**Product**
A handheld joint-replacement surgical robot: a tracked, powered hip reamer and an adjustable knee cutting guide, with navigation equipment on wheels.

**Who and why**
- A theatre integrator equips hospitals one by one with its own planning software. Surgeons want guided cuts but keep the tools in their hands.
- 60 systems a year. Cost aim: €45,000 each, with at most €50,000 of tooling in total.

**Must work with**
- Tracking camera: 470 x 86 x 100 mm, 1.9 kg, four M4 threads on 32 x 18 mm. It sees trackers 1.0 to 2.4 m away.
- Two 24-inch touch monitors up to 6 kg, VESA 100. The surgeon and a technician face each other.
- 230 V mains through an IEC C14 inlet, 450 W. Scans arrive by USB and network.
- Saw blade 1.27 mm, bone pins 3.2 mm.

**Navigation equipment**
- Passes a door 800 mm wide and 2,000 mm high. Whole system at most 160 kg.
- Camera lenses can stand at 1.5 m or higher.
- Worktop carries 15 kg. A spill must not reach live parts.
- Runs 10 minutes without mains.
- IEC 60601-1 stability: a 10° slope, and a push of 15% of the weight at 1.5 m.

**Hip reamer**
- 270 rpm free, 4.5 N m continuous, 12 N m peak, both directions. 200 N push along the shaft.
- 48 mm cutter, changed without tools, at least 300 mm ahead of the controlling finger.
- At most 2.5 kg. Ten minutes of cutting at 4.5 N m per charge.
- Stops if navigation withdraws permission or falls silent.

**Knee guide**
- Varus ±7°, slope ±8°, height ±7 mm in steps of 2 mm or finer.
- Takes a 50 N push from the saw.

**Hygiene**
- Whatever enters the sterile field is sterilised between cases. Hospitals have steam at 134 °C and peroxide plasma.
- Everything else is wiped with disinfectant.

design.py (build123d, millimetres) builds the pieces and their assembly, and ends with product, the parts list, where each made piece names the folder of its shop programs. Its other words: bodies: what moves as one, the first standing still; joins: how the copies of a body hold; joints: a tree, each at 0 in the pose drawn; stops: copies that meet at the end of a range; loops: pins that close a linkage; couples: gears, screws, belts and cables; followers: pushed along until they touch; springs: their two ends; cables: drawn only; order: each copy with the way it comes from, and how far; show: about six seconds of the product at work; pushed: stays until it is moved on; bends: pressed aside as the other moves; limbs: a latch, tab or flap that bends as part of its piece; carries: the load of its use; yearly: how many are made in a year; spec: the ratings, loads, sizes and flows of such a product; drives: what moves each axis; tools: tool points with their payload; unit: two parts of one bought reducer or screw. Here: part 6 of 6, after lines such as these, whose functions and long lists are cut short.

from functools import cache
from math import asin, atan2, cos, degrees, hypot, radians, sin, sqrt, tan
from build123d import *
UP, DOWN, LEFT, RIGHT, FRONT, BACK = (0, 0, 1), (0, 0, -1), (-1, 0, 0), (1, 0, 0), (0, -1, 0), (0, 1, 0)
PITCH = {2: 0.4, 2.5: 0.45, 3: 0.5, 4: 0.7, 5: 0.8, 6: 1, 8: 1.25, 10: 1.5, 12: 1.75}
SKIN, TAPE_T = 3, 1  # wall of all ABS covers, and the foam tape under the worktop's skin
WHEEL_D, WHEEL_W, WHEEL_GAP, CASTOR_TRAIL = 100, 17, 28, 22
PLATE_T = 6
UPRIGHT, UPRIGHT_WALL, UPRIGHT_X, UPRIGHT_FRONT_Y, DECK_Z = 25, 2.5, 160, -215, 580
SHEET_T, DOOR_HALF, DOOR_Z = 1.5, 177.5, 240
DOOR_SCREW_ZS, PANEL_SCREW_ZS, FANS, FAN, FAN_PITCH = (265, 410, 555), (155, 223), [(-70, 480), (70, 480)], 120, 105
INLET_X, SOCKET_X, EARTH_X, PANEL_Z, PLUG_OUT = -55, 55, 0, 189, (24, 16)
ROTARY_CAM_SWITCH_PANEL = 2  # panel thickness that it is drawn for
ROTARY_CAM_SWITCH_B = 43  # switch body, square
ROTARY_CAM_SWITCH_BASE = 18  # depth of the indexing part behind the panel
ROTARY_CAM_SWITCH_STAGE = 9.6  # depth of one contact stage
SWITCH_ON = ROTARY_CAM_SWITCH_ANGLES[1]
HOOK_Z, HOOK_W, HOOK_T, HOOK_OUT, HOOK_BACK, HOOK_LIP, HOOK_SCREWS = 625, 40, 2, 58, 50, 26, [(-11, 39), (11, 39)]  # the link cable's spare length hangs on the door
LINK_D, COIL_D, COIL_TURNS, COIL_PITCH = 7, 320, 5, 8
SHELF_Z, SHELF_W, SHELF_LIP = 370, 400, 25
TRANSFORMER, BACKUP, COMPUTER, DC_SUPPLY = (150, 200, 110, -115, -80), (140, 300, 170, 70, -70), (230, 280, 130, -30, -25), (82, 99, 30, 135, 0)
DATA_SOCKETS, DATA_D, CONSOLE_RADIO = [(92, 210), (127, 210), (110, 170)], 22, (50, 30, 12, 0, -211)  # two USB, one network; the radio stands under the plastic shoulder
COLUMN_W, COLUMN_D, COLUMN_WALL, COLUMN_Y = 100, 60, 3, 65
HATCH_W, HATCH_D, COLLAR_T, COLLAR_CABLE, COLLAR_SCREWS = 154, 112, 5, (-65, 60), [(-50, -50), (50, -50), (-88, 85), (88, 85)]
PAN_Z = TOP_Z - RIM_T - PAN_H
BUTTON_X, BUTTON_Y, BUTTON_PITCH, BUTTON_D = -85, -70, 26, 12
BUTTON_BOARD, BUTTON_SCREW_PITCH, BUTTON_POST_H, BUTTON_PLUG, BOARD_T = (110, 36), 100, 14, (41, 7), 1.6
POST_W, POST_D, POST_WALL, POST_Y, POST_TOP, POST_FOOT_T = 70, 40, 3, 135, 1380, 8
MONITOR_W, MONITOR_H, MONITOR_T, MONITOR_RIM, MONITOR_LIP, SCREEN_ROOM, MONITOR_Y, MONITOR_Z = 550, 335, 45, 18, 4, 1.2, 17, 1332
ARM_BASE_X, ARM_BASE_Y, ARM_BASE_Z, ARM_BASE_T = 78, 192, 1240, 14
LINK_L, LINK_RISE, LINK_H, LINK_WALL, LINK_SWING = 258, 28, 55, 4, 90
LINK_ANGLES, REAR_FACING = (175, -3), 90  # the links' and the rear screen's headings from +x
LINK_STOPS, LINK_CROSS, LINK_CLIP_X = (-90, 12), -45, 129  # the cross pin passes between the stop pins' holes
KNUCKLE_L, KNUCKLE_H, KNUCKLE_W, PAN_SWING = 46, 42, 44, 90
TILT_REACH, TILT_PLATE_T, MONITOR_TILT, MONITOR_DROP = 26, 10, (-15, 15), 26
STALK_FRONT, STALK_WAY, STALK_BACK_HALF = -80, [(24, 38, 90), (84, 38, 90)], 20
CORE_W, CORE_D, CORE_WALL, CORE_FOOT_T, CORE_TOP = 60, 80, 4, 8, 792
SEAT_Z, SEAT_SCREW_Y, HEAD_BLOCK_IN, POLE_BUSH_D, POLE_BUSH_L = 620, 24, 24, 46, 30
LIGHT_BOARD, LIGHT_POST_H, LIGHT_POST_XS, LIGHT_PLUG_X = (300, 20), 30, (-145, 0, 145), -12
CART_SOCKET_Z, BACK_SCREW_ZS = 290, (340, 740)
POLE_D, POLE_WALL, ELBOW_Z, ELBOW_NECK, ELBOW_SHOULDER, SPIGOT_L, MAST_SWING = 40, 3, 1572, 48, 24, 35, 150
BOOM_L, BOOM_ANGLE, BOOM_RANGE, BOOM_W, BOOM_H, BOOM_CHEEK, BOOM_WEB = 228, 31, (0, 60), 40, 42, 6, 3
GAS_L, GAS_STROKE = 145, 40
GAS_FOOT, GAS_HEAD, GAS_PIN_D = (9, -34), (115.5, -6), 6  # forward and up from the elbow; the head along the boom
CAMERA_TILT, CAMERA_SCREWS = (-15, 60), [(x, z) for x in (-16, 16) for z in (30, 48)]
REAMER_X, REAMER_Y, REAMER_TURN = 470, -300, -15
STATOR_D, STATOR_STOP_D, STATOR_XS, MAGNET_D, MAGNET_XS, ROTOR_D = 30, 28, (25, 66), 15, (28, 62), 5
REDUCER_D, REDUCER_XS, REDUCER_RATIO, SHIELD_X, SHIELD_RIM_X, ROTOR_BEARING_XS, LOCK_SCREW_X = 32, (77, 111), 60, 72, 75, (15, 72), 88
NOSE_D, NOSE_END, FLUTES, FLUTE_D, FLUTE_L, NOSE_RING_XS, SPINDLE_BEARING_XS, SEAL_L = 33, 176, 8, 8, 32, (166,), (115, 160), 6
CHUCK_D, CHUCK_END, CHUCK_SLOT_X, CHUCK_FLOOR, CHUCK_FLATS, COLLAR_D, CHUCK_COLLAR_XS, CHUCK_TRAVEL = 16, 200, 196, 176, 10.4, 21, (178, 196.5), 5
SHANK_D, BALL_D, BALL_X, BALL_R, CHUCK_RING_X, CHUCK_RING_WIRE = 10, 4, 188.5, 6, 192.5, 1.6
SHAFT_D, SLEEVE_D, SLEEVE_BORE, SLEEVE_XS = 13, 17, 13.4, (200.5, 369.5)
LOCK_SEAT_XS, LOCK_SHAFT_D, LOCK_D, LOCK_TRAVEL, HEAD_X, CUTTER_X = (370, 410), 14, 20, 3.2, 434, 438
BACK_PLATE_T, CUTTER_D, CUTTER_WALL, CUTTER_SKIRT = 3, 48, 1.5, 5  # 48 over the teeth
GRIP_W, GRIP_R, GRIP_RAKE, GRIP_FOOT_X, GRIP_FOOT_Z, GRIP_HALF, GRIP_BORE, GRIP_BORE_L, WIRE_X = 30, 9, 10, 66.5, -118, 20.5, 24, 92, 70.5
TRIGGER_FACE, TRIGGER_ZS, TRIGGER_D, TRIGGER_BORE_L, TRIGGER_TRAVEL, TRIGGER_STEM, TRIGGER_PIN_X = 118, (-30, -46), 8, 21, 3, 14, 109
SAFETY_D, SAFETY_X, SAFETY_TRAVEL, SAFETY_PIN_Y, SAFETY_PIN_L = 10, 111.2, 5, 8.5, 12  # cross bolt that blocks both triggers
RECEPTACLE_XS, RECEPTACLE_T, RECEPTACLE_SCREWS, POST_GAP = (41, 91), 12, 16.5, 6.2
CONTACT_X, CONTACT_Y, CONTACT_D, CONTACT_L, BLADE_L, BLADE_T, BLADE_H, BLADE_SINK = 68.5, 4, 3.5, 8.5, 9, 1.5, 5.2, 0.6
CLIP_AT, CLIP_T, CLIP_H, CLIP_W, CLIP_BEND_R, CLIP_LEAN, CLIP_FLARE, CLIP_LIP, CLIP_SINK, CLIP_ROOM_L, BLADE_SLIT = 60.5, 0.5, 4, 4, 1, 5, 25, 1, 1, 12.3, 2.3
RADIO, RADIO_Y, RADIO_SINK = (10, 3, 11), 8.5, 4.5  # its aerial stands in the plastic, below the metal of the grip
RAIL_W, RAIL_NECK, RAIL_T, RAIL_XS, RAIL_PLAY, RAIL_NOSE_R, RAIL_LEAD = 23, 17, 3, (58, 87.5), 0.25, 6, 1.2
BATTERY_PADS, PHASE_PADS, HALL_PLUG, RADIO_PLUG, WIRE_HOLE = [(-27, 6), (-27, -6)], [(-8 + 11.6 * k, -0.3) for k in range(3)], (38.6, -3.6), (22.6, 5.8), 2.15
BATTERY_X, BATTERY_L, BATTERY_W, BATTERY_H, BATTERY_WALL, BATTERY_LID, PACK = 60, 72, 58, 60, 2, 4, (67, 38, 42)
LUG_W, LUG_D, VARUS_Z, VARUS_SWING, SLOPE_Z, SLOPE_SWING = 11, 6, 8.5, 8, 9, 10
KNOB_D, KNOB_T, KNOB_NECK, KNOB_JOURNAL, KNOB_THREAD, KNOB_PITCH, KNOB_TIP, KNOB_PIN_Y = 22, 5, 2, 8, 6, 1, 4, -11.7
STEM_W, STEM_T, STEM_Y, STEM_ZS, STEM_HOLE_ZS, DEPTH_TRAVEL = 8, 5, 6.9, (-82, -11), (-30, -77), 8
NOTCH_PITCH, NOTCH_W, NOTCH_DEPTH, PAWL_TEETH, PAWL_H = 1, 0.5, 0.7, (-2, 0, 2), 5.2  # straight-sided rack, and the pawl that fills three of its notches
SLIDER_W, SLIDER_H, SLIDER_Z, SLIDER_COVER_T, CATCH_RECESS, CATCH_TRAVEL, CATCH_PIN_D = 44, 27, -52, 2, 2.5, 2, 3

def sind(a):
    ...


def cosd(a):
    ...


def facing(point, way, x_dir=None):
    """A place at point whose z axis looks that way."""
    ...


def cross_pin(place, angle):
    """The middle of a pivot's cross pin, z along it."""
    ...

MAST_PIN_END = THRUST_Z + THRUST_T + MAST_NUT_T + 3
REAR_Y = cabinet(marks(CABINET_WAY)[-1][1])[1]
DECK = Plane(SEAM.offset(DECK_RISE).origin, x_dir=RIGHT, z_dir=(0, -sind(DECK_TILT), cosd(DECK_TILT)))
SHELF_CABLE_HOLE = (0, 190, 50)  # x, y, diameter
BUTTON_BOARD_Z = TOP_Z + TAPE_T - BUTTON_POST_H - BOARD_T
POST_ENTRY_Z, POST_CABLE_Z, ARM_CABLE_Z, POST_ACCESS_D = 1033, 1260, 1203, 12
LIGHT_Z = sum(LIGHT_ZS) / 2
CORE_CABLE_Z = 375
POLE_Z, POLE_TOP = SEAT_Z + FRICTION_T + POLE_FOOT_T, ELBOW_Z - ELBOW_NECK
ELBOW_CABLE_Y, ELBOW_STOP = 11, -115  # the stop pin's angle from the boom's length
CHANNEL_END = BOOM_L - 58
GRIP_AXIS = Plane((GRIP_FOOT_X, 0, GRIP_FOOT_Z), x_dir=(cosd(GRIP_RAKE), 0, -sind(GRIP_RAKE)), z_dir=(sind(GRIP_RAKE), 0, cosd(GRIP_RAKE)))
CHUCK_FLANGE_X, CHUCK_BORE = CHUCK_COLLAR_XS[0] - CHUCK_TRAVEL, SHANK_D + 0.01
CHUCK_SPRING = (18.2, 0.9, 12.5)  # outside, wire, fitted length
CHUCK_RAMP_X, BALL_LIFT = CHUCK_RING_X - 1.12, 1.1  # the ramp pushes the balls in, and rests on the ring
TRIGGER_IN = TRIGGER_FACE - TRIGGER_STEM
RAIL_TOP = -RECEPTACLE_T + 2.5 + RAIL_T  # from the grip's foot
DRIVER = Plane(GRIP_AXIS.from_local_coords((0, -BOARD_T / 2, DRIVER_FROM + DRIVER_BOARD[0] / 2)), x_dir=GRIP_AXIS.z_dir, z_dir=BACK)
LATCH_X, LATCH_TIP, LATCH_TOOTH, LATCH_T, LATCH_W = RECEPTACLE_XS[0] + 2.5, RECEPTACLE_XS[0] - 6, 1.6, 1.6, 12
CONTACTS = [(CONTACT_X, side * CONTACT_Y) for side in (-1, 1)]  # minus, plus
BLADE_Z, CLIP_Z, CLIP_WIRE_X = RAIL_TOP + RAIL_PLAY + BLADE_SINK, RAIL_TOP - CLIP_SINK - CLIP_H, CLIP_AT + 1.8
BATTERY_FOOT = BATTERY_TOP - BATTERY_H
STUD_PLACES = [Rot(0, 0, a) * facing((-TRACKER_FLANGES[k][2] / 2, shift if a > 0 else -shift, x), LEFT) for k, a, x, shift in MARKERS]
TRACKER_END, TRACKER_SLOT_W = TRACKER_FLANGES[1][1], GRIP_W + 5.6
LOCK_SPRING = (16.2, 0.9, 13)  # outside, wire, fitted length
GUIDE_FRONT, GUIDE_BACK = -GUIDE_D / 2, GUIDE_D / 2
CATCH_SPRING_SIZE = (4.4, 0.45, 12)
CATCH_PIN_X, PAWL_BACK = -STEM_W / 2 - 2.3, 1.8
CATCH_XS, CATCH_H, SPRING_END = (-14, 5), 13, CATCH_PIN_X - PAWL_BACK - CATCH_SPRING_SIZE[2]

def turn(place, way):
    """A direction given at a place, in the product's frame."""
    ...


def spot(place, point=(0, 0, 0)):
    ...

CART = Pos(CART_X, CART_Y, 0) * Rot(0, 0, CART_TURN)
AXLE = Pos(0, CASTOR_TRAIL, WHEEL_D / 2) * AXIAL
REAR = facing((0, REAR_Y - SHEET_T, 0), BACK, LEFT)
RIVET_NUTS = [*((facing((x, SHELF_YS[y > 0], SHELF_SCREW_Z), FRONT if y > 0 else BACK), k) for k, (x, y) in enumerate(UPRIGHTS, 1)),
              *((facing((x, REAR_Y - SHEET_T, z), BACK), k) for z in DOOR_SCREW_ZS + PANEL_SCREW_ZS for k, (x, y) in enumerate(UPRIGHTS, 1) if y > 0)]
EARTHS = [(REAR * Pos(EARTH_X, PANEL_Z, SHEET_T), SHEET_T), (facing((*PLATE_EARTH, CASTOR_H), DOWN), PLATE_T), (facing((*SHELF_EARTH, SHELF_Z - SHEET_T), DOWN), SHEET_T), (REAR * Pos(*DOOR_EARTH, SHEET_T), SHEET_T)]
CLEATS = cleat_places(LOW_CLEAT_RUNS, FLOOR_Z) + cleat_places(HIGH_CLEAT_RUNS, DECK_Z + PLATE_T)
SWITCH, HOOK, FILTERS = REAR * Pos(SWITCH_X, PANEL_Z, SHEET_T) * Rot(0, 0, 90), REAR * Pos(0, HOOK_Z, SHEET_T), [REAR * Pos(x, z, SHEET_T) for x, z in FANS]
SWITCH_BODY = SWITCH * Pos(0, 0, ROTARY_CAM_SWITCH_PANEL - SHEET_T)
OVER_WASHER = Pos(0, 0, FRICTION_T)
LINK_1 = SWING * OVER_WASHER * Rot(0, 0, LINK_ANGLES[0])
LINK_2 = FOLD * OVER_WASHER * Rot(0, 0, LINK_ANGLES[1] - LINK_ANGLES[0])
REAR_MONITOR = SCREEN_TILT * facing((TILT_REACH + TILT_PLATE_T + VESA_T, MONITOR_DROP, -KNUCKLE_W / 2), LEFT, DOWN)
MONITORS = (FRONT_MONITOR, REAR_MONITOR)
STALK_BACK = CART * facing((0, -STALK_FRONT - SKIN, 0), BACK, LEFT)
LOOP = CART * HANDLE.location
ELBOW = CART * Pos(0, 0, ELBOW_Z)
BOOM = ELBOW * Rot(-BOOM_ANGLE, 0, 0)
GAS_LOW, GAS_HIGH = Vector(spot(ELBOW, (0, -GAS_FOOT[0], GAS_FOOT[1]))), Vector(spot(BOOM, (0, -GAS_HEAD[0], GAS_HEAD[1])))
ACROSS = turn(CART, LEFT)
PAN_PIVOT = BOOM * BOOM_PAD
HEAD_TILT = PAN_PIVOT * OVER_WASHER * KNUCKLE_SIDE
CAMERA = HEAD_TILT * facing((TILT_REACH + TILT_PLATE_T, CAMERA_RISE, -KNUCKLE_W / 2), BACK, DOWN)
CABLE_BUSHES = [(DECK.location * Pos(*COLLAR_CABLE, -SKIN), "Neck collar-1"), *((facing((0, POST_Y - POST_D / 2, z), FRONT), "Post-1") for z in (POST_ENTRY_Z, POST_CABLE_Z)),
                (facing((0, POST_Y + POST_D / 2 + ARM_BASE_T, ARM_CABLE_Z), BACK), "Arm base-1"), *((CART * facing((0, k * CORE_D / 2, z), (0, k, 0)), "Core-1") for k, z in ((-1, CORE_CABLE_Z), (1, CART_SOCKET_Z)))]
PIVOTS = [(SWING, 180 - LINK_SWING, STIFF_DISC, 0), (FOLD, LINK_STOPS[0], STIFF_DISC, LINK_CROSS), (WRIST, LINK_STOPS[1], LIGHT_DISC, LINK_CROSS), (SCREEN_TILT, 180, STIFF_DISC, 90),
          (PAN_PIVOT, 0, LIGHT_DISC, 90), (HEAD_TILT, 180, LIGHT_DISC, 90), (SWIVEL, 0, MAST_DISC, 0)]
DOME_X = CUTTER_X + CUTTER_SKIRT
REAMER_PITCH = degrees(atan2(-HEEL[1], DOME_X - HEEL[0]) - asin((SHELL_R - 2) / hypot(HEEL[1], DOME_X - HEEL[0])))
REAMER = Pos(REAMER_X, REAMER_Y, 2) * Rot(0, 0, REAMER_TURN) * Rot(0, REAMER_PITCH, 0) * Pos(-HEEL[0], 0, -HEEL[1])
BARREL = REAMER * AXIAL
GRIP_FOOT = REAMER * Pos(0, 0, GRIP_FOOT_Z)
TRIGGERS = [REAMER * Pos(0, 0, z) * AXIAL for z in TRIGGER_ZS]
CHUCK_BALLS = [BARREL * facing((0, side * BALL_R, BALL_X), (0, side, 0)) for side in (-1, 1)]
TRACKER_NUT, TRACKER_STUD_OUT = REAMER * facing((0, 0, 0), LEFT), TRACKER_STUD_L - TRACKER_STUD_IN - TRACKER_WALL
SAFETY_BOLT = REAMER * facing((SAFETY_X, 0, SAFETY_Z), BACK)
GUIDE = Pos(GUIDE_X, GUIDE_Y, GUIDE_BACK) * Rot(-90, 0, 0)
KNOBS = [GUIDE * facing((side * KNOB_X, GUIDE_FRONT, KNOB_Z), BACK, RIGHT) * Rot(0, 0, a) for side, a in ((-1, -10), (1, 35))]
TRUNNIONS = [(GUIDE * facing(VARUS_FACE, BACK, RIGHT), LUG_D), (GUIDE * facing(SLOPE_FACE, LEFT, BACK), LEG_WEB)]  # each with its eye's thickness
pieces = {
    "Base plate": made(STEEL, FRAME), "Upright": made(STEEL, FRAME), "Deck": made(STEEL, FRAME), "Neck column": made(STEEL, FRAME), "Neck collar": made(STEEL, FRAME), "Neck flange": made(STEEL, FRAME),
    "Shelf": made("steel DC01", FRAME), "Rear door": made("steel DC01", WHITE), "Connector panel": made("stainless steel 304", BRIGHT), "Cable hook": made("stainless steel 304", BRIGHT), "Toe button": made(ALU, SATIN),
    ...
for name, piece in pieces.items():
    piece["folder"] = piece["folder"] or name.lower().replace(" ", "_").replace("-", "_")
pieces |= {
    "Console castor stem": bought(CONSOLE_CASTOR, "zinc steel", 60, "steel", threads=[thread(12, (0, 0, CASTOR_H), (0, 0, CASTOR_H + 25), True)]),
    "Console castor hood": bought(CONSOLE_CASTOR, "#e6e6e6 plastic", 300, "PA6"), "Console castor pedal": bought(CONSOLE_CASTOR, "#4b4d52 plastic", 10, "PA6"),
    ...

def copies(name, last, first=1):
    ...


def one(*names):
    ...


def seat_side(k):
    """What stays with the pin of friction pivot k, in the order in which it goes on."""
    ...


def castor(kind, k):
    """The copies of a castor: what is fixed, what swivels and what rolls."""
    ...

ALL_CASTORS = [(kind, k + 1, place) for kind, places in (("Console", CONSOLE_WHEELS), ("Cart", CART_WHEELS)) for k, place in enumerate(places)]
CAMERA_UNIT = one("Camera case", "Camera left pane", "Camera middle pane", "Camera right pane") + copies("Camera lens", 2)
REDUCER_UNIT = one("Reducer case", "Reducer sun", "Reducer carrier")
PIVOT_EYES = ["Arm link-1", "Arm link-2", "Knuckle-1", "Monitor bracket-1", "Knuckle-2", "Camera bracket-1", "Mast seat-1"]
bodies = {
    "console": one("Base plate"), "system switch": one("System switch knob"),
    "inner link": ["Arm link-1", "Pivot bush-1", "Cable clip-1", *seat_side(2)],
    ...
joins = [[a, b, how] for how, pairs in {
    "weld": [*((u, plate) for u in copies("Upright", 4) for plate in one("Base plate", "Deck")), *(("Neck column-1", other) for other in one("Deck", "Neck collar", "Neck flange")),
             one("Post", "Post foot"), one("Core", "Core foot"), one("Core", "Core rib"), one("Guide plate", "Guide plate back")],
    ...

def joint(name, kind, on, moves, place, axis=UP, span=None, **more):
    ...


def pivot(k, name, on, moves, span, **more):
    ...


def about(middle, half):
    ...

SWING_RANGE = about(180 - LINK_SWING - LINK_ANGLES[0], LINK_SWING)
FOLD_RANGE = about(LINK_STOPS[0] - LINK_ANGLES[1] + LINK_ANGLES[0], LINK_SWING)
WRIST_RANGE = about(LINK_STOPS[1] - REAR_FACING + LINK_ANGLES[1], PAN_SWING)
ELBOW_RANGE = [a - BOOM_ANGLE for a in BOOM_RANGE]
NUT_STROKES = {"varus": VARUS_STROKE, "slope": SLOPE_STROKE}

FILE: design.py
GAS_LEFT = round(GAS_L - (GAS_LOW - GAS_HIGH).length, 1)  # what the gas spring has left to extend
LATCH_SWING, NUT_OFF = 7.5, 360 * (round(TRACKER_STUD_OUT / PITCH[4]) + 1)
LIFT = 1500

joints = [
    # As it stands, folded, the rear monitor meets the post before swing and wrist reach their stops.
    pivot(1, "arm swing", "console", "inner link", SWING_RANGE, after={"arm fold": FOLD_RANGE[1], "arm wrist": LINK_ANGLES[1] - REAR_FACING}),
    pivot(2, "arm fold", "inner link", "outer link", FOLD_RANGE),
    pivot(3, "arm wrist", "outer link", "wrist", WRIST_RANGE, after={"arm fold": 100}),
    pivot(4, "screen tilt", "wrist", "rear monitor", MONITOR_TILT),
    joint("system switch", "hinge", "console", "system switch", SWITCH, UP, (0, SWITCH_ON)),
    joint("cart", "slide", "console", "camera cart", CART, BACK, (0, 4000), loose=True),  # no slide: it is wheeled anywhere that its cable reaches
    pivot(7, "mast swivel", "camera cart", "mast", about(0, MAST_SWING)),
    joint("elbow", "hinge", "mast", "boom", ELBOW, LEFT, ELBOW_RANGE, holds_by=["Friction washer-8", "Elbow-1"]),
    joint("gas spring eye", "hinge", "boom", "gas tube", facing(GAS_HIGH, ACROSS)),
    joint("gas spring", "slide", "gas tube", "gas rod", facing(GAS_HIGH, GAS_LOW - GAS_HIGH), UP, (GAS_LEFT - GAS_STROKE, GAS_LEFT)),
    pivot(5, "camera pan", "boom", "head", about(0, PAN_SWING)),
    pivot(6, "camera tilt", "head", "camera", (-CAMERA_TILT[1], -CAMERA_TILT[0])),
    # Reamer and guide are tied to nothing: a hand moves them in all six ways
    joint("reamer", "turn-slide", "console", "reamer", Pos(REAMER_X, REAMER_Y, 2), UP, None, about=turn(REAMER, FRONT), range={"slide": [0, LIFT], "turn": [0, round(REAMER_PITCH)]}, loose=True),
    joint("spindle", "hinge", "reamer", "spindle", BARREL * Pos(0, 0, NOSE_END)),
    joint("rotor", "hinge", "reamer", "rotor", BARREL * Pos(0, 0, MAGNET_XS[0])),
    joint("chuck collar", "slide", "spindle", "chuck collar", BARREL * Pos(0, 0, BALL_X), DOWN, (0, CHUCK_TRAVEL)),
    *(joint(f"chuck ball {k}", "slide", "spindle", f"chuck ball {k}", place, UP, (0, BALL_LIFT), after={"chuck collar": CHUCK_TRAVEL}, holds_by=[f"Chuck ball-{k}", "Chuck collar-1"]) for k, place in enumerate(CHUCK_BALLS, 1)),
    joint("shaft", "slide", "spindle", "shaft", BARREL * Pos(0, 0, BALL_X), UP, (0, CHUCK_END - CHUCK_FLOOR + 2), comes_out=True,
          after={"chuck collar": CHUCK_TRAVEL, "chuck ball 1": BALL_LIFT, "chuck ball 2": BALL_LIFT}, holds_by=one("Chuck ball", "Drive shaft")),
    joint("sleeve", "hinge", "shaft", "sleeve", BARREL * Pos(0, 0, SLEEVE_XS[0])),
    joint("cutter lock", "slide", "shaft", "cutter lock", BARREL * Pos(0, 0, HEAD_X), DOWN, (0, LOCK_TRAVEL)),
    joint("cutter", "turn-slide", "shaft", "cutter", BARREL * Pos(0, 0, CUTTER_X), UP, None, range={"slide": [0, 10], "turn": [0, 90]}, comes_out=True,
          after={"cutter lock": LOCK_TRAVEL, "cutter.turn": 90}, holds_by=one("Cutter lock", "Cutter back plate")),
    joint("tracker nut", "screw", "reamer", "tracker nut", TRACKER_NUT, UP, (0, NUT_OFF), pitch=PITCH[4], comes_out=True),
    joint("tracker", "slide", "reamer", "tracker", TRACKER_NUT, UP, (0, TRACKER_END), comes_out=True, after={"tracker nut": NUT_OFF}, holds_by=one("Tracker nut", "Tracker body")),
    joint("safety", "slide", "reamer", "safety", SAFETY_BOLT, DOWN, (0, SAFETY_TRAVEL), holds_by=one("Safety O-ring", "Housing")),
    *(joint(name, "slide", "reamer", name, place * Pos(0, 0, TRIGGER_FACE), DOWN, (0, TRIGGER_TRAVEL)) for name, place in zip(("forward trigger", "reverse trigger"), TRIGGERS)),
    joint("battery", "slide", "reamer", "battery", GRIP_FOOT * Pos(GRIP_FOOT_X, 0, RAIL_TOP), LEFT, (0, RAIL_XS[1] - RECEPTACLE_XS[0] + 5), comes_out=True, after={"battery latch": LATCH_SWING},
          holds_by=one("Battery case", "Battery receptacle")),
    joint("guide", "turn-slide", "console", "guide", Pos(*spot(GUIDE, (0, GUIDE_BACK, STEM_ZS[0]))), UP, None, about=list(RIGHT), range={"slide": [0, LIFT], "turn": [0, 90]}, loose=True),
    *(j for (axis, stroke), place in zip(NUT_STROKES.items(), KNOBS) for j in (
        joint(f"{axis} knob", "hinge", "guide", f"{axis} knob", place, UP, [round(-360 * s / KNOB_PITCH) for s in stroke[::-1]]),
        joint(f"{axis} nut", "slide", "guide", f"{axis} nut", place * Pos(0, 0, GUIDE_BACK), UP, stroke))),
    joint("varus", "hinge", "guide", "cradle", GUIDE * Pos(0, 0, VARUS_Z), BACK, about(0, VARUS_SWING + 0.3), holds_by=["Drag washer-1", "Guide body-1"]),
    joint("slope", "hinge", "cradle", "cutting block", GUIDE * Pos(0, 0, SLOPE_Z), RIGHT, about(0, SLOPE_SWING + 0.3), holds_by=["Drag washer-3", "Guide block-1"]),
    joint("depth", "slide", "guide", "bone plate", GUIDE * Pos(0, STEM_Y + STEM_T / 2, SLIDER_Z), UP, about(0, DEPTH_TRAVEL), after={"catch": CATCH_TRAVEL}, holds_by=one("Catch pin", "Guide stem")),
    joint("catch", "slide", "bone plate", "catch", GUIDE * Pos(CATCH_PIN_X, 0, SLIDER_Z), LEFT, (0, CATCH_TRAVEL)),
    # The castors' brakes are inside the bought units, and their pedals are drawn fixed
    *(j for kind, k, place in ALL_CASTORS for swivel, wheels in [(f"{kind.lower()} castor {k}", f"{kind.lower()} wheels {k}")]
      for j in (joint(swivel, "hinge", "console" if kind == "Console" else "camera cart", swivel, place * Pos(0, 0, WHEEL_D)), joint(wheels, "hinge", swivel, wheels, place * AXLE))),
]

RANGES = {j["name"]: j.get("range") for j in joints}
stops = [{"joint": name, "at": end, "between": list(pair)} for name, pair in {
    **{name: (f"Stop pin-{k + 1}", PIVOT_EYES[k]) for k, name in enumerate(("arm swing", "arm fold", "arm wrist", "screen tilt", "camera pan", "camera tilt", "mast swivel"))},
    "elbow": one("Elbow stop pin", "Elbow"), "depth": one("Depth stop pin", "Guide stem"), "catch": one("Guide catch", "Guide plate"),
    "safety": one("Safety bolt", "Safety pin"), "varus nut": one("Varus nut", "Guide body"), "slope nut": one("Slope nut", "Guide body")}.items() for end in RANGES[name]]
stops += [{"joint": name, "at": end, "between": [f"Trigger-{k}", other]} for k, name in ((1, "forward trigger"), (2, "reverse trigger")) for end, other in ((0, f"Trigger pin-{k}"), (TRIGGER_TRAVEL, "Housing-1"))]
stops += [{"joint": name, "at": end, "between": [mover, other]} for name, mover, others in (
    ("chuck collar", "Chuck collar-1", one("Chuck ring", "Spindle")), ("cutter lock", "Cutter lock-1", one("Drive shaft", "Lock seat"))) for end, other in zip(RANGES[name], others)]

springs = [
    *({"copy": f"Trigger spring-{k + 1}", "from": ["reamer", spot(place, (0, 0, TRIGGER_FACE - TRIGGER_BORE_L))], "to": [body, spot(place, (0, 0, TRIGGER_IN))]}
      for k, (place, body) in enumerate(zip(TRIGGERS, ("forward trigger", "reverse trigger")))),
    *({"copy": copy, "from": [seat, spot(BARREL, (0, 0, x))], "to": [mover, spot(BARREL, (0, 0, x + size[2]))]} for copy, seat, mover, x, size in (
        ("Chuck spring-1", "spindle", "chuck collar", CHUCK_FLANGE_X, CHUCK_SPRING), ("Lock spring-1", "shaft", "cutter lock", LOCK_SEAT_XS[1], LOCK_SPRING))),
    {"copy": "Catch spring-1", "from": ["bone plate", spot(GUIDE, (SPRING_END, STEM_Y + STEM_T / 2, SLIDER_Z))], "to": ["catch", spot(GUIDE, (SPRING_END + CATCH_SPRING_SIZE[2], STEM_Y + STEM_T / 2, SLIDER_Z))]},
]


# ---------------------------------------------------------------- order of assembly
def put(what, way=None, travel=30, place=Location(), **more):
    return {"put": [what] if isinstance(what, str) else list(what), **({"from": turn(place, way), "travel": travel} if way else {}), **more}


def group(name, steps, way, travel, place=Location(), **more):
    return [{"group": name, "steps": steps}, put("@" + name, way, travel, place, **more)]


def close_pivot(k, eye_steps):
    """The pins and the washer, the eye with its bush, then pad, keyed washer, disc spring and screw."""
    (place, _, _, angle), stack = PIVOTS[k - 1], seat_side(k)
    eye = stack.index(f"Thrust pad-{k}")
    return [*(put(copy, UP, 50, cross_pin(place, angle)) if copy == f"Cross pin-{k}" else put(copy, UP, 35, place) for copy in stack[:eye]),
            *group(f"eye {k}", [*eye_steps, put(f"Pivot bush-{k}", DOWN, 30, place)], UP, 35, place), *(put(copy, UP, 55, place) for copy in stack[eye:])]


def line_hole(k):
    return put(f"Cable bush-{k}", UP, 10, CABLE_BUSHES[k - 1][0])


def earth_steps(k):
    place = EARTHS[k - 1][0]
    return [put(f"Earth stud-{k}", UP, 20, place), put(f"Earth toothed washer-{k}", DOWN, 20, place), put(f"Earth nut-{k}", DOWN, 20, place)]


def monitor_steps(k):
    place = MONITORS[k - 1]
    return [put([f"Monitor case-{k}", f"Monitor screen-{k}"]), put(f"VESA plate-{k}", UP, 20, place), put(copies("VESA screw", 4 * k, 4 * k - 3), UP, 20, place)]


def castor_steps(kind):
    return [put([c for part in castor(kind, k) for c in part], DOWN, 130) for k in range(1, 5)]


console_steps = [
    put("Base plate-1"), put(copies("Upright", 4), UP), put("Deck-1", UP), put("Neck column-1", UP), put("Neck collar-1", UP, 150), put("Neck flange-1", UP), line_hole(1),
    *(put(f"Rivet nut-{n}", UP, 15, place) for n, (place, _) in enumerate(RIVET_NUTS, 1)), *earth_steps(2),
    put(copies("Skirt standoff", 4), DOWN), put("Skirt-1", DOWN, 120), put(copies("Skirt screw", 4), DOWN), *castor_steps("Console"), put(copies("Castor nut", 4), UP),
    put("Isolation transformer-1", LEFT, 250), put(copies("Power unit screw", 4), UP, 15), put(copies("Toe button", 2), UP, 10), put(copies("Toe screw", 2), UP, 15),
    put("Backup supply-1", BACK, 520), put(copies("Power unit screw", 6, 5), UP, 15), put("Console radio-1", UP),
    *group("shelf", [put("Shelf-1"), put(copies("Computer nut", 4), DOWN, 10), put(one("Shelf bush", "DC supply") + copies("Toe button", 4, 3), UP), put(copies("Toe screw", 4, 3), UP, 15),
                     put("Computer-1", path=[[0, 10, 0], [0, 10, 30]]), put(copies("Computer screw", 2), UP, 15),
                     put(copies("DC supply washer", 4), DOWN, 10), put(copies("DC supply screw", 4), DOWN, 10), *earth_steps(3)], LEFT, 460),
    put(copies("Shelf screw", 2), BACK, 20), put(copies("Shelf screw", 4, 3), FRONT, 20),
    *group("shell", [put("Cabinet shell-1"), put("Port cover-1", FRONT), put("Trim-1", UP), put(copies("Cleat", len(CLEATS)), UP, 560)], UP, 850),
    put(copies("Cleat screw", len(CLEATS)), UP),
    *group("panel", [put("Connector panel-1"), put(one("Mains inlet", "Link socket", "Network socket") + copies("USB socket", 2), BACK, 40), put(copies("Inlet screw", 2), BACK, 15),
                     put(copies("Inlet nut", 2) + one("Link socket nut") + copies("Data socket nut", 3), FRONT, 40), *earth_steps(1),
                     put("System switch body-1", FRONT, 15), put(one("System switch plate", "System switch knob"), BACK, 15), put(copies("Switch screw", 4), BACK, 15)], BACK, 50),
    *group("door", [put("Rear door-1"), put(copies("Fan", 2), FRONT), put(copies("Filter frame", 2) + one("Cable hook"), BACK), put(copies("Fan screw", 8) + copies("Hook screw", 2), BACK, 45),
                    put(copies("Fan nut", 8) + copies("Hook nut", 2), FRONT, 15), *earth_steps(4)], BACK, 50),
    put(copies("Door screw", 10), BACK, 20), put(copies("Filter mat", 2), BACK, 15), put(copies("Filter cover", 2), BACK, 15),
    put("Shoulder-1", UP, 340), put("Neck gasket-1", UP, 180), put(copies("Gasket washer", 4), UP, 10, DECK.location), put("Neck cover-1", UP, 180), put(copies("Collar screw", 4), UP, 20, DECK.location),
    *group("worktop", [
        put("Worktop plate-1"), put(copies("Pan standoff", 4), DOWN),
        put(copies("Handle spacer", 2), UP), *group("handle", [put("Handle bar-1"), put("Handle grip-1", LEFT, 140), put("Handle grip-2", RIGHT, 140)], UP, 30), put(copies("Handle bolt", 2), DOWN, 40),
        *group("pan", [put("Worktop pan-1"), put("Hatch lip-1", UP, 45)], DOWN, 60), put(copies("Pan screw", 4), DOWN, 20), put("Fascia-1", FRONT), put("Worktop tape-1", UP, 60), put("Worktop skin-1", UP, 60)], UP, 80),
    *group("keypad", [put("Button board-1"), put(["Power button-1", *copies("Function button", 2)], UP), put("Keypad-1", UP), put(copies("Button board screw", 2), DOWN, 15)], UP, 35), put("Keypad film-1", UP, 10),
    *group("post", [put("Post foot-1"), put("Post-1", UP), line_hole(2), line_hole(3)], UP, 30), put(copies("Neck bolt", 4), UP), put("Pedestal-1", UP, 420), put("Post seal-1", UP, 280), put("Post plug-1", UP),
    put("Arm base-1", BACK), put(copies("Arm base screw", 4), FRONT, 65), line_hole(4),
    *group("front monitor", [*monitor_steps(1), put("Monitor spacer-1", BACK)], FRONT, 50), put(copies("Monitor bolt", 2), BACK, 100),
    *(step for k in (1, 2) for step in close_pivot(k, [put(f"Arm link-{k}"), put(f"Cable clip-{k}", DOWN, 60)])), *close_pivot(3, [put("Knuckle-1")]),
    *close_pivot(4, [*monitor_steps(2), put("Monitor bracket-1", FRONT), put(copies("Monitor bracket screw", 2), FRONT, 20)]),
]

cart_steps = [
    put("Cart base-1"), put("Ballast-1", DOWN, 40), put(copies("Ballast bolt", 4), DOWN, 45), *castor_steps("Cart"),
    *group("core", [put("Core foot-1"), put("Core-1", UP), put("Core rib-1", UP, 50), line_hole(5), line_hole(6)], UP, 30), put(copies("Core bolt", 4), UP, 600),
    *group("pole", [put("Pole foot-1"), put("Pole-1", UP, 50), put("Pole foot pin-1", LEFT, 20, CART), *close_pivot(7, [put("Mast seat-1")])], UP, 220),
    *group("head block", [put("Head block-1"), put("Pole bush-1", DOWN, 40), put("Bush washer-1", DOWN, 10), put("Bush screw-1", DOWN, 15)], UP, 780), put(copies("Core screw", 4), LEFT, 20, CART), put(copies("Core set screw, thread lock", 4), RIGHT, 20, CART),
    put(copies("Light standoff", 3), FRONT, 15, CART), put("Light board-1", FRONT, 15, CART), put(copies("Light board screw", 3), FRONT, 15, CART),
    *group("column", [put("Column shell-1"), put("Column strip-1", FRONT, 15, CART), put("Light guide-1", FRONT, 15, CART)], UP, 1320),
    put(copies("Back spacer", 2), BACK, 50, CART), *group("back", [put("Column back-1"), put("Link socket-2", BACK, 20, CART), put("Link socket nut-2", FRONT, 20, CART)], BACK, 30, CART), put(copies("Back screw", 2), BACK, 55, CART),
    *group("loop", [put("Cart handle-1"), put("Cart grip-1", UP, 40, LOOP)], UP, 740), put(copies("Cart handle screw", 4), UP, 40, LOOP), put("Column cap-1", UP, 720),
    put("Elbow-1", UP, 50), put("Pole pin-1", RIGHT, 50, CART), put("Pivot bush-8", RIGHT, 35, CART), put("Friction washer-8", LEFT, 15, CART), put("Friction washer-9", RIGHT, 15, CART),
    put("Boom-1", FRONT, 60, BOOM), put("Elbow axle-1", LEFT, 50, CART), *(put(copy, RIGHT, 50, CART) for copy in ("Elbow stop pin-1", "Thrust sleeve-1", "Stiff disc spring-4", "Pivot screw, thread lock-7")),
    put(one("Gas spring tube", "Gas spring rod"), FRONT, 100, CART), put(copies("Gas spring spacer", 2), DOWN, 30, BOOM),
    put(copies("Gas spring pin", 2), RIGHT, 50, CART), put("Boom cover-1", DOWN, 40, BOOM), *close_pivot(5, [put("Knuckle-2")]),
    *close_pivot(6, [put("Camera bracket-1"), put(CAMERA_UNIT, RIGHT, 20, HEAD_TILT), put(copies("Camera screw", 4), LEFT, 25, HEAD_TILT), put(copies("Aiming grip pin", 2), DOWN, 20), put("Aiming grip-1", DOWN, 30)]),
]

bearing = lambda name, k: [f"{name} bearing inner-{k}", f"{name} bearing outer-{k}"]
ahead = lambda what, travel, **more: put(what, UP, travel, BARREL, **more)
behind = lambda what, travel: put(what, DOWN, travel, BARREL)
COLLAR_BACK = {"Chuck collar-1": turn(BARREL, (0, 0, -CHUCK_TRAVEL))}
CHUCK_OPEN = {**COLLAR_BACK, **{f"Chuck ball-{k}": turn(place, (0, 0, BALL_LIFT)) for k, place in enumerate(CHUCK_BALLS, 1)}}
reamer_steps = [
    put("Housing-1"), behind("Motor stator-1", 70), ahead("Bearing shield-1", 60),
    *group("rotor", [put("Rotor shaft-1"), behind("Motor rotor-1", 55), behind(bearing("Rotor", 1), 10), ahead(bearing("Rotor", 2), 20)], DOWN, 90, BARREL),
    *group("rear cap", [put("Rear cap-1"), ahead("O-ring-1", 15)], DOWN, 20, BARREL), ahead(REDUCER_UNIT, 55), put("Reducer lock screw, thread lock-1", FRONT, 15, REAMER), put("Reducer lock screw, thread lock-2", BACK, 15, REAMER),
    *group("nose", [put("Nose-1"), ahead(bearing("Spindle", 1), 70), ahead("Bearing spacer-1", 65), ahead(bearing("Spindle", 2), 25), ahead("Shaft seal-1", 20), ahead("Spindle-1", 80), behind("Spindle circlip-1", 20), behind("O-ring-2", 15)], UP, 30, BARREL),
    ahead("Chuck spring-1", 35), *(put(f"Chuck ball-{k}", UP, 10, place) for k, place in enumerate(CHUCK_BALLS, 1)), ahead("Chuck collar-1", 30), ahead("Chuck ring-1", 15, aside=COLLAR_BACK),
    *group("safety", [put("Safety bolt-1"), put("Safety O-ring-1", FRONT, 15, REAMER)], FRONT, 40, REAMER), ahead("Safety pin-1", 20),
    ahead(copies("Trigger spring", 2), 30), *(step for k in (1, 2) for step in group(f"trigger {k}", [put(f"Trigger-{k}"), behind(f"Trigger magnet-{k}", 8)], UP, 20, BARREL)), put(copies("Trigger pin", 2), FRONT, 35, REAMER),
    *group("receptacle", [put("Battery receptacle-1"), put(copies("Contact blade", 2), DOWN, 20, REAMER), put("Grip seal-1", UP, 20, REAMER), put("Motor driver board-1", UP, 15, REAMER * GRIP_AXIS.location), put(copies("Driver board screw", 2), BACK, 10, REAMER),
                          put("Radio receiver-1", UP, 6, REAMER), put("Thermal pad-1", FRONT, 15, REAMER)], DOWN, 100, REAMER * GRIP_AXIS.location),
    put(copies("Receptacle screw, thread lock", 2), DOWN, 20, REAMER),
    *group("battery", [put("Battery case-1"), put(copies("Contact clip", 2), UP, 15, REAMER), put("Cell pack-1", DOWN, 60, REAMER), put("Battery lid-1", DOWN, 15, REAMER)], LEFT, 70, REAMER),
    put("Tracker pin-1", DOWN, 10, REAMER), behind("Tracker stud, thread lock-1", 15), *group("tracker", [put("Tracker body-1"), *(put(f"{name}-{k}", UP, 10, BARREL * p) for name in ("Marker stud", "Marker sphere") for k, p in enumerate(STUD_PLACES, 1))], DOWN, 125, BARREL),
    behind("Tracker nut-1", 15),
    put("Side handle-1", DOWN, 40, REAMER), put("Side handle cap-1", UP, 40, REAMER), put(copies("Side handle screw", 2), UP, 20, REAMER),
    *group("shaft", [put("Drive shaft-1"), *group("cutter", [put("Cutter dome-1"), behind("Cutter back plate-1", 10)], UP, 15, BARREL, turn={"at": spot(BARREL), "axis": turn(BARREL, UP), "angle": 90}),
                     *(behind(copy, 280) for copy in one("Cutter lock", "Lock spring", "Lock seat", "Sleeve"))], UP, 30, BARREL, aside=CHUCK_OPEN),
]


def close_trunnion(k, first, way):
    """The washers and the nested springs slip in sideways, and the screw goes through them."""
    return [put(f"Drag washer-{2 * k - 1}", first, 15, GUIDE), *(put(copy, way, 15, GUIDE) for copy in (f"Drag washer-{2 * k}", f"Guide washer-{k}")),
            *group(f"guide springs {k}", [put(f"Guide disc spring-{2 * k - 1}"), put(f"Guide disc spring-{2 * k}", UP, 5, TRUNNIONS[k - 1][0])], way, 15, GUIDE),
            put(f"Trunnion screw, thread lock-{k}", UP, 25, TRUNNIONS[k - 1][0])]


guide_steps = [
    put("Guide body-1"), *group("cradle", [put("Guide cradle-1"), put("Push pin-1", DOWN, 15, GUIDE)], UP, 25, GUIDE), *close_trunnion(1, UP, UP),
    *group("block", [put("Guide block-1"), put("Slope lever-1", DOWN, 15, GUIDE)], UP, 25, GUIDE), put("Slope pin-1", RIGHT, 20, GUIDE), *close_trunnion(2, BACK, DOWN),
    *(put(copy, way, travel, GUIDE) for copy, way, travel in (
        (one("Varus nut", "Slope nut"), DOWN, 30), ("Varus knob-1", FRONT, 35), ("Slope knob-1", FRONT, 35), (copies("Knob pin", 2), DOWN, 15))),
    *group("stem", [put("Guide plate-1"), put("Depth stop pin-1", BACK, 15, GUIDE), put("Guide catch-1", FRONT, 10, GUIDE),
                    *(put(copy, BACK, 20, GUIDE) for copy in one("Catch pin", "Catch spring", "Guide stem", "Guide plate back"))], BACK, 15, GUIDE), put("Stem screw, thread lock-1", BACK, 15, GUIDE)]

order = [*console_steps, *group("camera cart", cart_steps, BACK, 300, CART), put("Link plug-1", BACK, 15), put("Link plug-2", BACK, 15, CART), *group("reamer", reamer_steps, UP, 100), *group("guide", guide_steps, UP, 100)]

# ---------------------------------------------------------------- cables
def via(body, place, *points):
    """Each point: x, y, z and the cable's direction there."""
    return [[body, spot(place, p[:3]), turn(place, Vector(p[3]).normalized())] for p in points]


def inside(*points):
    return via("console", Location(), *points)


def cable(d, through, finish="black rubber"):
    return {"d": d, "finish": finish, "through": through}


def up_the_post(x, y):
    """From the computer's top through deck, neck and pedestal into the post."""
    return inside((x, COLUMN_Y, SHELF_Z + COMPUTER[2], UP), (x, COLUMN_Y, POST_ENTRY_Z - 35, UP), (x, POST_Y - POST_D / 2 - 8, POST_ENTRY_Z, BACK), (x, y, POST_ENTRY_Z + 25, UP))


PANEL_Y, SHELF_HOLE_Y = REAR_Y - SHEET_T, SHELF_CABLE_HOLE[1]
TRANSFORMER_BACK, UPS_BACK, COMPUTER_BACK, DC_BACK = (unit[4] + unit[1] / 2 for unit in (TRANSFORMER, BACKUP, COMPUTER, DC_SUPPLY))
STUD_TIPS = [spot(place, (0, 0, -16)) for place, _ in EARTHS]
CORE_BACK, IN_CLIP = CORE_D / 2, [(LINK_CLIP_X + x, 0, LINK_H - LINK_WALL - 4.4, RIGHT) for x in (-8, 8)]
POLES = ("black rubber", "red rubber")
# The switch's terminal screws lie in the four pockets of each stage and aren't drawn
SWITCH_TERMINALS = [spot(SWITCH_BODY, (ROTARY_CAM_SWITCH_B / 2 - 4.5, side * ROTARY_CAM_SWITCH_B / 4, -ROTARY_CAM_SWITCH_PANEL - ROTARY_CAM_SWITCH_BASE - stage * ROTARY_CAM_SWITCH_STAGE))
                    for stage in (1.5, 0.5) for side in (-1, 1)]
# The link cable is a good 7 m long; what the carts' distance leaves over hangs on the hook.
COIL = [(COIL_D / 2 * cosd(a), HOOK_T + LINK_D / 2 + COIL_D / 2 * (sind(a) - 1), HOOK_T + LINK_D / 2 + 1 + COIL_PITCH * a / 360, (-sind(a), cosd(a), 0)) for a in range(0, 360 * COIL_TURNS + 181, 90)]

# Rails: mains 230 V 4 A from the fused, switched inlet through the isolation transformer, the backup supply and two poles of the system switch to the computer and the 12 V supply;
#   the third pole closes the backup supply's remote input, so at 0 its inverter stops too and it only charges; over USB, 5 V, it reports an outage and a low battery, and the computer shuts down.
#   earth from the inlet to a stud on the connector panel, from there to studs of their own on frame and door, and from the frame's to the shelf's; the leads' ring terminals aren't drawn
# 20 V 2 A from the computer's USB-C ports, to each monitor; 5 V 20 mA from the computer to the button board; USB and network from the connector panel bring in the patient's scans.
#   48 V 0.5 A from its power-over-Ethernet port, with the data, through the link cable to the camera; 12 V 4 A to both fans and, through the link cable, to the light board.
#   Reamer: 14.4 V from the pack through two clips and their blades to the driver board, which limits the pack to 25 A and the phases to 33 A (the 12 N m peak);
#   with 0.11 ohm in the motor and 0.08 in the pack it turns 270 rpm free and 230 at 4.5 N m. The board reads the motor's Hall sensors and the two trigger magnets, and brakes by shorting the windings.
#   5 V 50 mA from the computer to the console's radio, 3.3 V 15 mA from the board to the reamer's: the navigation sends the speed that it allows, zero at the planned depth or off the axis.
#   Without that message the receiver's watchdog holds the controller in reset, and the gate drivers shut the bridge off; the safety bolt blocks both triggers.
cables = [
    cable(7, inside((-INLET_X, PANEL_Y - 28.5, PANEL_Z, FRONT), (-20, 190, PANEL_Z + 20, LEFT), (-80, TRANSFORMER_BACK, PANEL_Z + 20, FRONT))),
    *(cable(3, inside(*points), "green rubber") for points in (
        [(-INLET_X, PANEL_Y - 28.5, PANEL_Z - 16, FRONT), (28, PANEL_Y - 50, PANEL_Z - 10, LEFT), (*STUD_TIPS[0], BACK)],
        [(*STUD_TIPS[0], FRONT), (-30, 215, PANEL_Z - 10, (-1, -1, -1)), (*STUD_TIPS[1], DOWN)],
        [(*STUD_TIPS[0], FRONT), (-35, 205, 250, UP), (*STUD_TIPS[3], BACK)],
        [(*STUD_TIPS[1], UP), (-12, SHELF_HOLE_Y + 12, SHELF_Z - 30, UP), (-12, SHELF_HOLE_Y + 12, SHELF_Z + 10, UP), (-45, 205, SHELF_Z + 42, LEFT), (*STUD_TIPS[2], DOWN)])),
    cable(7, inside((TRANSFORMER[3] + TRANSFORMER[0] / 2, BACKUP[4], 200, RIGHT), (BACKUP[3] - BACKUP[0] / 2, BACKUP[4], 200, RIGHT))),
    *(cable(d, inside((x, UPS_BACK, 245, BACK), (x, y - 30, 245, BACK), (x, y, z, DOWN))) for d, (x, y, z) in zip((7, 4), SWITCH_TERMINALS)),
    cable(7, inside((*SWITCH_TERMINALS[2], UP), (85, 262, 262, (-1, -0.8, 1)), (0, SHELF_HOLE_Y - 10, SHELF_Z - 20, UP), (0, SHELF_HOLE_Y - 10, SHELF_Z + 25, UP), (0, COMPUTER_BACK, SHELF_Z + 65, FRONT))),
    cable(6, inside((*SWITCH_TERMINALS[3], UP), (105, 264, 275, (-1, -0.8, 0.8)), (14, SHELF_HOLE_Y, SHELF_Z - 15, UP), (14, SHELF_HOLE_Y, SHELF_Z + 10, UP), (70, 170, SHELF_Z + 45, (1, -1, 0)), (130, DC_BACK, SHELF_Z + 20, FRONT))),
    cable(4, inside((30, UPS_BACK, 290, BACK), (11, SHELF_HOLE_Y - 13, SHELF_Z - 20, UP), (11, SHELF_HOLE_Y - 13, SHELF_Z + 25, UP), (25, COMPUTER_BACK, SHELF_Z + 90, FRONT))),
    *(cable(3, inside((150 + 10 * k, DC_BACK, SHELF_Z + 22, BACK), (120 + 20 * k, 215, SHELF_Z + 30, (-1, 1, 0)), (x + 40, PANEL_Y - 25, z - 54, BACK))) for k, (x, z) in enumerate(FANS)),
    cable(5, inside((-40, COMPUTER_BACK, SHELF_Z + 60, BACK), (-14, SHELF_HOLE_Y, SHELF_Z + 10, DOWN), (-14, SHELF_HOLE_Y, SHELF_Z - 30, DOWN), (-SOCKET_X - 3, PANEL_Y - 12.5, PANEL_Z, BACK))),
    *(cable(4, inside((-70 - 15 * k, COMPUTER_BACK, SHELF_Z + 90, BACK), (*lane, SHELF_Z + 10, DOWN), (*lane, SHELF_Z - 30, DOWN), (-x, PANEL_Y - 22.5, z, BACK)))
      for k, ((x, z), lane) in enumerate(zip(DATA_SOCKETS, [(-12, SHELF_HOLE_Y - 12), (-6, SHELF_HOLE_Y - 2), (-18, SHELF_HOLE_Y - 6)]))),
    cable(3, inside((0, -120, SHELF_Z + COMPUTER[2], UP), (0, -150, DECK_Z - 5, UP), (0, CONSOLE_RADIO[4] + CONSOLE_RADIO[1] / 2, DECK_Z + PLATE_T + 7, FRONT))),
    cable(3, inside((142, DC_BACK, SHELF_Z + 22, BACK), (60, 205, SHELF_Z + 30, LEFT), (0, SHELF_HOLE_Y + 14, SHELF_Z + 4, DOWN), (0, SHELF_HOLE_Y + 14, SHELF_Z - 30, DOWN), (-SOCKET_X + 4, PANEL_Y - 12.5, PANEL_Z, BACK))),
    cable(5, up_the_post(-3.5, POST_Y - 4) + inside((-3.5, POST_Y - 4, POST_CABLE_Z - 22, UP), (-3.5, POST_Y - POST_D / 2 - 4, POST_CABLE_Z, FRONT), (-3.5, MONITOR_Y + MONITOR_T, POST_CABLE_Z, FRONT))),
    # The rear monitor's lead has a loop at each pivot; the last one curls under the wrist, for its swing and the tilt
    cable(5, up_the_post(3.5, POST_Y + 4) + inside((3.5, POST_Y + 4, ARM_CABLE_Z - 20, UP), (3.5, POST_Y + POST_D / 2 + 4, ARM_CABLE_Z, BACK), (3.5, POST_Y + POST_D / 2 + ARM_BASE_T + 6, ARM_CABLE_Z, BACK), (45, 245, ARM_CABLE_Z - 10, (1, 0.3, 0.3)))
          + via("inner link", LINK_1, (30, -45, -16, (1, 1, 0.3)), (72, 0, 2, (1, 0.2, 0.7)), *IN_CLIP, (190, -4, 12, (1, -0.5, -0.6)), (225, -30, 6, (1, -1, 0)), (LINK_L - 5, -62, 50, UP))
          + via("outer link", LINK_2, (55, 40, -4, (1, -1, 0)), (85, 4, 4, (1, -0.5, 1)), *IN_CLIP, (190, 4, 12, (1, 0.5, -0.3)), (LINK_L, 46, 10, RIGHT), (LINK_L + 32, 14, 4, (0, -1, -0.2)), (LINK_L, -18, -6, (-1, 0, -0.2)))
          + via("rear monitor", REAR_MONITOR, (-30, -110, 45, (0, -0.3, -1)), (-30, -110, 0, DOWN)), "white rubber"),
    cable(4, inside((-63, -100, SHELF_Z + COMPUTER[2], UP), (-63, -100, DECK_Z + 30, UP)) + via("console", DECK.location, (*COLLAR_CABLE, -30, UP), (*COLLAR_CABLE, 15, UP))
          + inside((-63, 45, PAN_Z - 2, UP), (-60, 10, PAN_Z + 16, FRONT), (BUTTON_X + BUTTON_PLUG[0], BUTTON_Y + BUTTON_PLUG[1], BUTTON_BOARD_Z, UP))),
    cable(LINK_D, via("console", REAR, (SOCKET_X, PANEL_Z - PLUG_OUT[0], SHEET_T + PLUG_OUT[1], FRONT), (105, 115, 22, RIGHT), (COIL_D / 2, 230, 16, BACK)) + via("console", HOOK, *COIL)
          + inside((170, 400, 220, (0.1, 0.7, -1)), (180, 600, 90, (-0.2, 1, -0.1)))
          + via("camera cart", CART, (230, 170, 120, (-1, 0.6, 0.2)), (70, 170, 170, (-1, -0.4, 0.7))) + via("camera cart", STALK_BACK, (0, CART_SOCKET_Z - PLUG_OUT[0], SKIN + PLUG_OUT[1], BACK)), "light grey rubber"),
    cable(3, via("camera cart", CART, (3, -STALK_FRONT - 14, CART_SOCKET_Z, FRONT), (3, CORE_BACK - 12, CART_SOCKET_Z, FRONT), (3, 0, CART_SOCKET_Z + 40, UP), (0, 14 - CORE_BACK, CORE_CABLE_Z, FRONT),
                 (0, -CORE_BACK - 4, CORE_CABLE_Z, FRONT), (8, -CORE_BACK - 14, CORE_CABLE_Z + 35, UP), (8, -CORE_BACK - 14, CORE_CABLE_Z + 55, UP), (0, -CORE_BACK - 12, LIGHT_Z + LIGHT_PLUG_X - 20, UP), (0, -CORE_BACK - LIGHT_POST_H, LIGHT_Z + LIGHT_PLUG_X, FRONT))),
    # The camera's lead lies on the mast's axis and only twists. It is fed down from the boom with its 6.5 mm push-pull plug on, and mates with the link socket's tail behind the back strip; that plug isn't drawn
    cable(4, via("camera cart", CART, (-3, -STALK_FRONT - 14, CART_SOCKET_Z, FRONT), (-3, CORE_BACK - 6, CART_SOCKET_Z, FRONT), (-6, 15, CART_SOCKET_Z + 25, UP), (-14, -20, 450, UP), (0, 0, SEAT_Z - MAST_PIN_END - 30, UP))
          + via("mast", CART, (0, 0, SEAT_Z - MAST_PIN_END, UP), (0, 0, POLE_Z + SPIGOT_L + 10, UP), (0, -8, 1100, UP), (0, ELBOW_CABLE_Y, POLE_TOP - SPIGOT_L - 20, UP), (0, ELBOW_CABLE_Y + 0.5, ELBOW_Z - ELBOW_SHOULDER, UP), (0, 13, ELBOW_Z - 4, UP))
          + via("boom", BOOM, (0, -1, 13, FRONT), (0, -GAS_HEAD[0] - 10, 11, FRONT), (0, -CHANNEL_END + 14, -BOOM_H / 2, DOWN), (0, -CHANNEL_END + 14, -BOOM_H / 2 - 8, DOWN))
          + via("head", PAN_PIVOT * OVER_WASHER, (-20, -52, 30, (1, -0.6, 0)), (35, -62, 22, (1, 0, -0.3))) + via("camera", CAMERA, (48, 20, -8, FRONT), (48, 0, -8, FRONT)), "light grey rubber"),
    *(cable(2, via("battery", GRIP_FOOT, (CLIP_WIRE_X, y, BATTERY_FOOT + BATTERY_WALL + PACK[2], UP), (CLIP_WIRE_X, y, CLIP_Z + CLIP_H / 2, UP)), finish) for (_, y), finish in zip(CONTACTS, POLES)),
    *(cable(2, via("reamer", GRIP_FOOT, (x, y, BLADE_Z + CONTACT_L, UP)) + via("reamer", REAMER * DRIVER.location, (pad[0] - 7, pad[1] / 2, BOARD_T / 2 + side * 5.4, (1, side * 0.6, 0)), (*pad, BOARD_T * (side > 0), (0, 0, -side))), finish)
      for (x, y), pad, side, finish in zip(CONTACTS, BATTERY_PADS[::-1], (-1, 1), POLES)),
    cable(1.2, via("reamer", GRIP_FOOT, (GRIP_FOOT_X + 3.5, RADIO_Y, RADIO[2] - RADIO_SINK, UP)) + via("reamer", REAMER * DRIVER.location, (-26, 4, 9.6, RIGHT), (-10, 8.5, 6.5, RIGHT), (12, 8.5, 6.5, RIGHT), (*RADIO_PLUG, BOARD_T, DOWN))),
    # Each motor lead doubles back in a loop that unrolls, so the board is wired outside the grip and comes out again for repair.
    *(cable(d, via("reamer", REAMER * DRIVER.location, (*pad, BOARD_T, UP), *([(pad[0] - 9, lane, high, LEFT)] if pad[0] > bend + 15 else []), (bend + lane, lane, high, LEFT), (bend, 0, high, FRONT), (bend + lane, -lane, high, RIGHT), (12, -lane, high, RIGHT))
            + via("reamer", REAMER, (WIRE_X + x, y, -28, UP), (WIRE_X + x, y, -17, UP), (STATOR_XS[1], 2 * y, x - 10.5, LEFT)))
      for d, pad, bend, lane, high, (x, y) in zip((2, 2, 2, 1.5), [*PHASE_PADS, HALL_PLUG], (-24, -20, -16, -5), (6, 6, 6, 4.5), (4.6, 6.6, 8.6, 10.4), ((-1.6, -1.6), (1.6, -1.6), (-1.6, 1.6), (1.6, 1.6)))),
]

CUTTER_POLE = spot(BARREL, (0, 0, DOME_X + CUTTER_D / 2))

product = {
    "name": "Handheld joint-replacement surgical robot with navigation carts", "yearly": 60,
    "pieces": pieces, "bodies": bodies, "joins": joins, "joints": joints, "stops": stops, "springs": springs, "cables": cables, "order": order,
    "loops": [{"between": ["gas rod", "mast"], "at": list(GAS_LOW), "axis": ACROSS}],
    "couples": [{"follows": "rotor", "drive": "spindle", "ratio": REDUCER_RATIO, "between": one("Reducer sun", "Reducer carrier"), "unit": True},
                *({"follows": f"{axis.lower()} nut", "drive": f"{axis.lower()} knob", "ratio": -KNOB_PITCH / 360, "between": one(f"{axis} nut", f"{axis} knob")} for axis in ("Varus", "Slope"))],
    "followers": [{"joint": "varus", "between": one("Push pin", "Varus nut"), "pushed": True}, {"joint": "slope", "between": one("Slope lever", "Slope nut"), "pushed": True}],
    "bends": [list(pair) for pair in zip(copies("Contact clip", 2), copies("Contact blade", 2))],
    "limbs": [{"name": "battery latch", "of": "Battery case-1", "box": [[LATCH_TIP - 1, -LATCH_W / 2 - 0.2, RAIL_TOP - LATCH_T - 0.2], [RAIL_XS[0] - 0.1, LATCH_W / 2 + 0.2, RAIL_TOP + LATCH_TOOTH + 0.3]],
               "at": spot(GRIP_FOOT, (RAIL_XS[0], 0, RAIL_TOP - LATCH_T / 2)), "axis": turn(REAMER, FRONT), "range": [0, LATCH_SWING]}],
    "drives": [{"joint": "spindle", "by": one("Motor stator", "Motor rotor"), "rated": 4.5, "peak": 12, "speed": 1620}],
    "tools": [{"on": "Cutter dome-1", "at": CUTTER_POLE, "payload_kg": 0.2}],
    "carries": [{"on": ["Worktop skin-1"], "newtons": 150}],
    "show": [
        {"move": {"cart": 250, "reamer.slide": 1150, "guide.slide": 600}, "seconds": 1},
        {"move": {"arm fold": 60, "arm swing": -40, "arm wrist": -60, "screen tilt": 8, "mast swivel": -25, "elbow": 22, "camera pan": -20, "camera tilt": -40, "reamer.turn": round(REAMER_PITCH), "guide.turn": 90}, "seconds": 1.5},
        {"move": {"forward trigger": TRIGGER_TRAVEL, "catch": CATCH_TRAVEL}, "light": True, "seconds": 0.3},
        {"move": {"spindle": 720, "reamer.slide": 1130}, "seconds": 1, "steady": True},
        {"move": {"forward trigger": 0, "depth": 4 * NOTCH_PITCH, "varus knob": 720, "slope knob": -540}, "seconds": 1.2},
        {"move": {"catch": 0, "camera pan": 20, "camera tilt": -20, "elbow": 0}, "seconds": 1},
    ],
    "spec": {"grams": 130000, "volts": 230, "watts": 450, "mates": [["VESA plate-1", "VESA 100"], ["VESA plate-2", "VESA 100"]],
             "loads": [{"joint": "spindle", "newton_metres": 12}, {"on": "Cutter dome-1", "newtons": 200, "way": turn(BARREL, DOWN), "at": CUTTER_POLE}]},
}
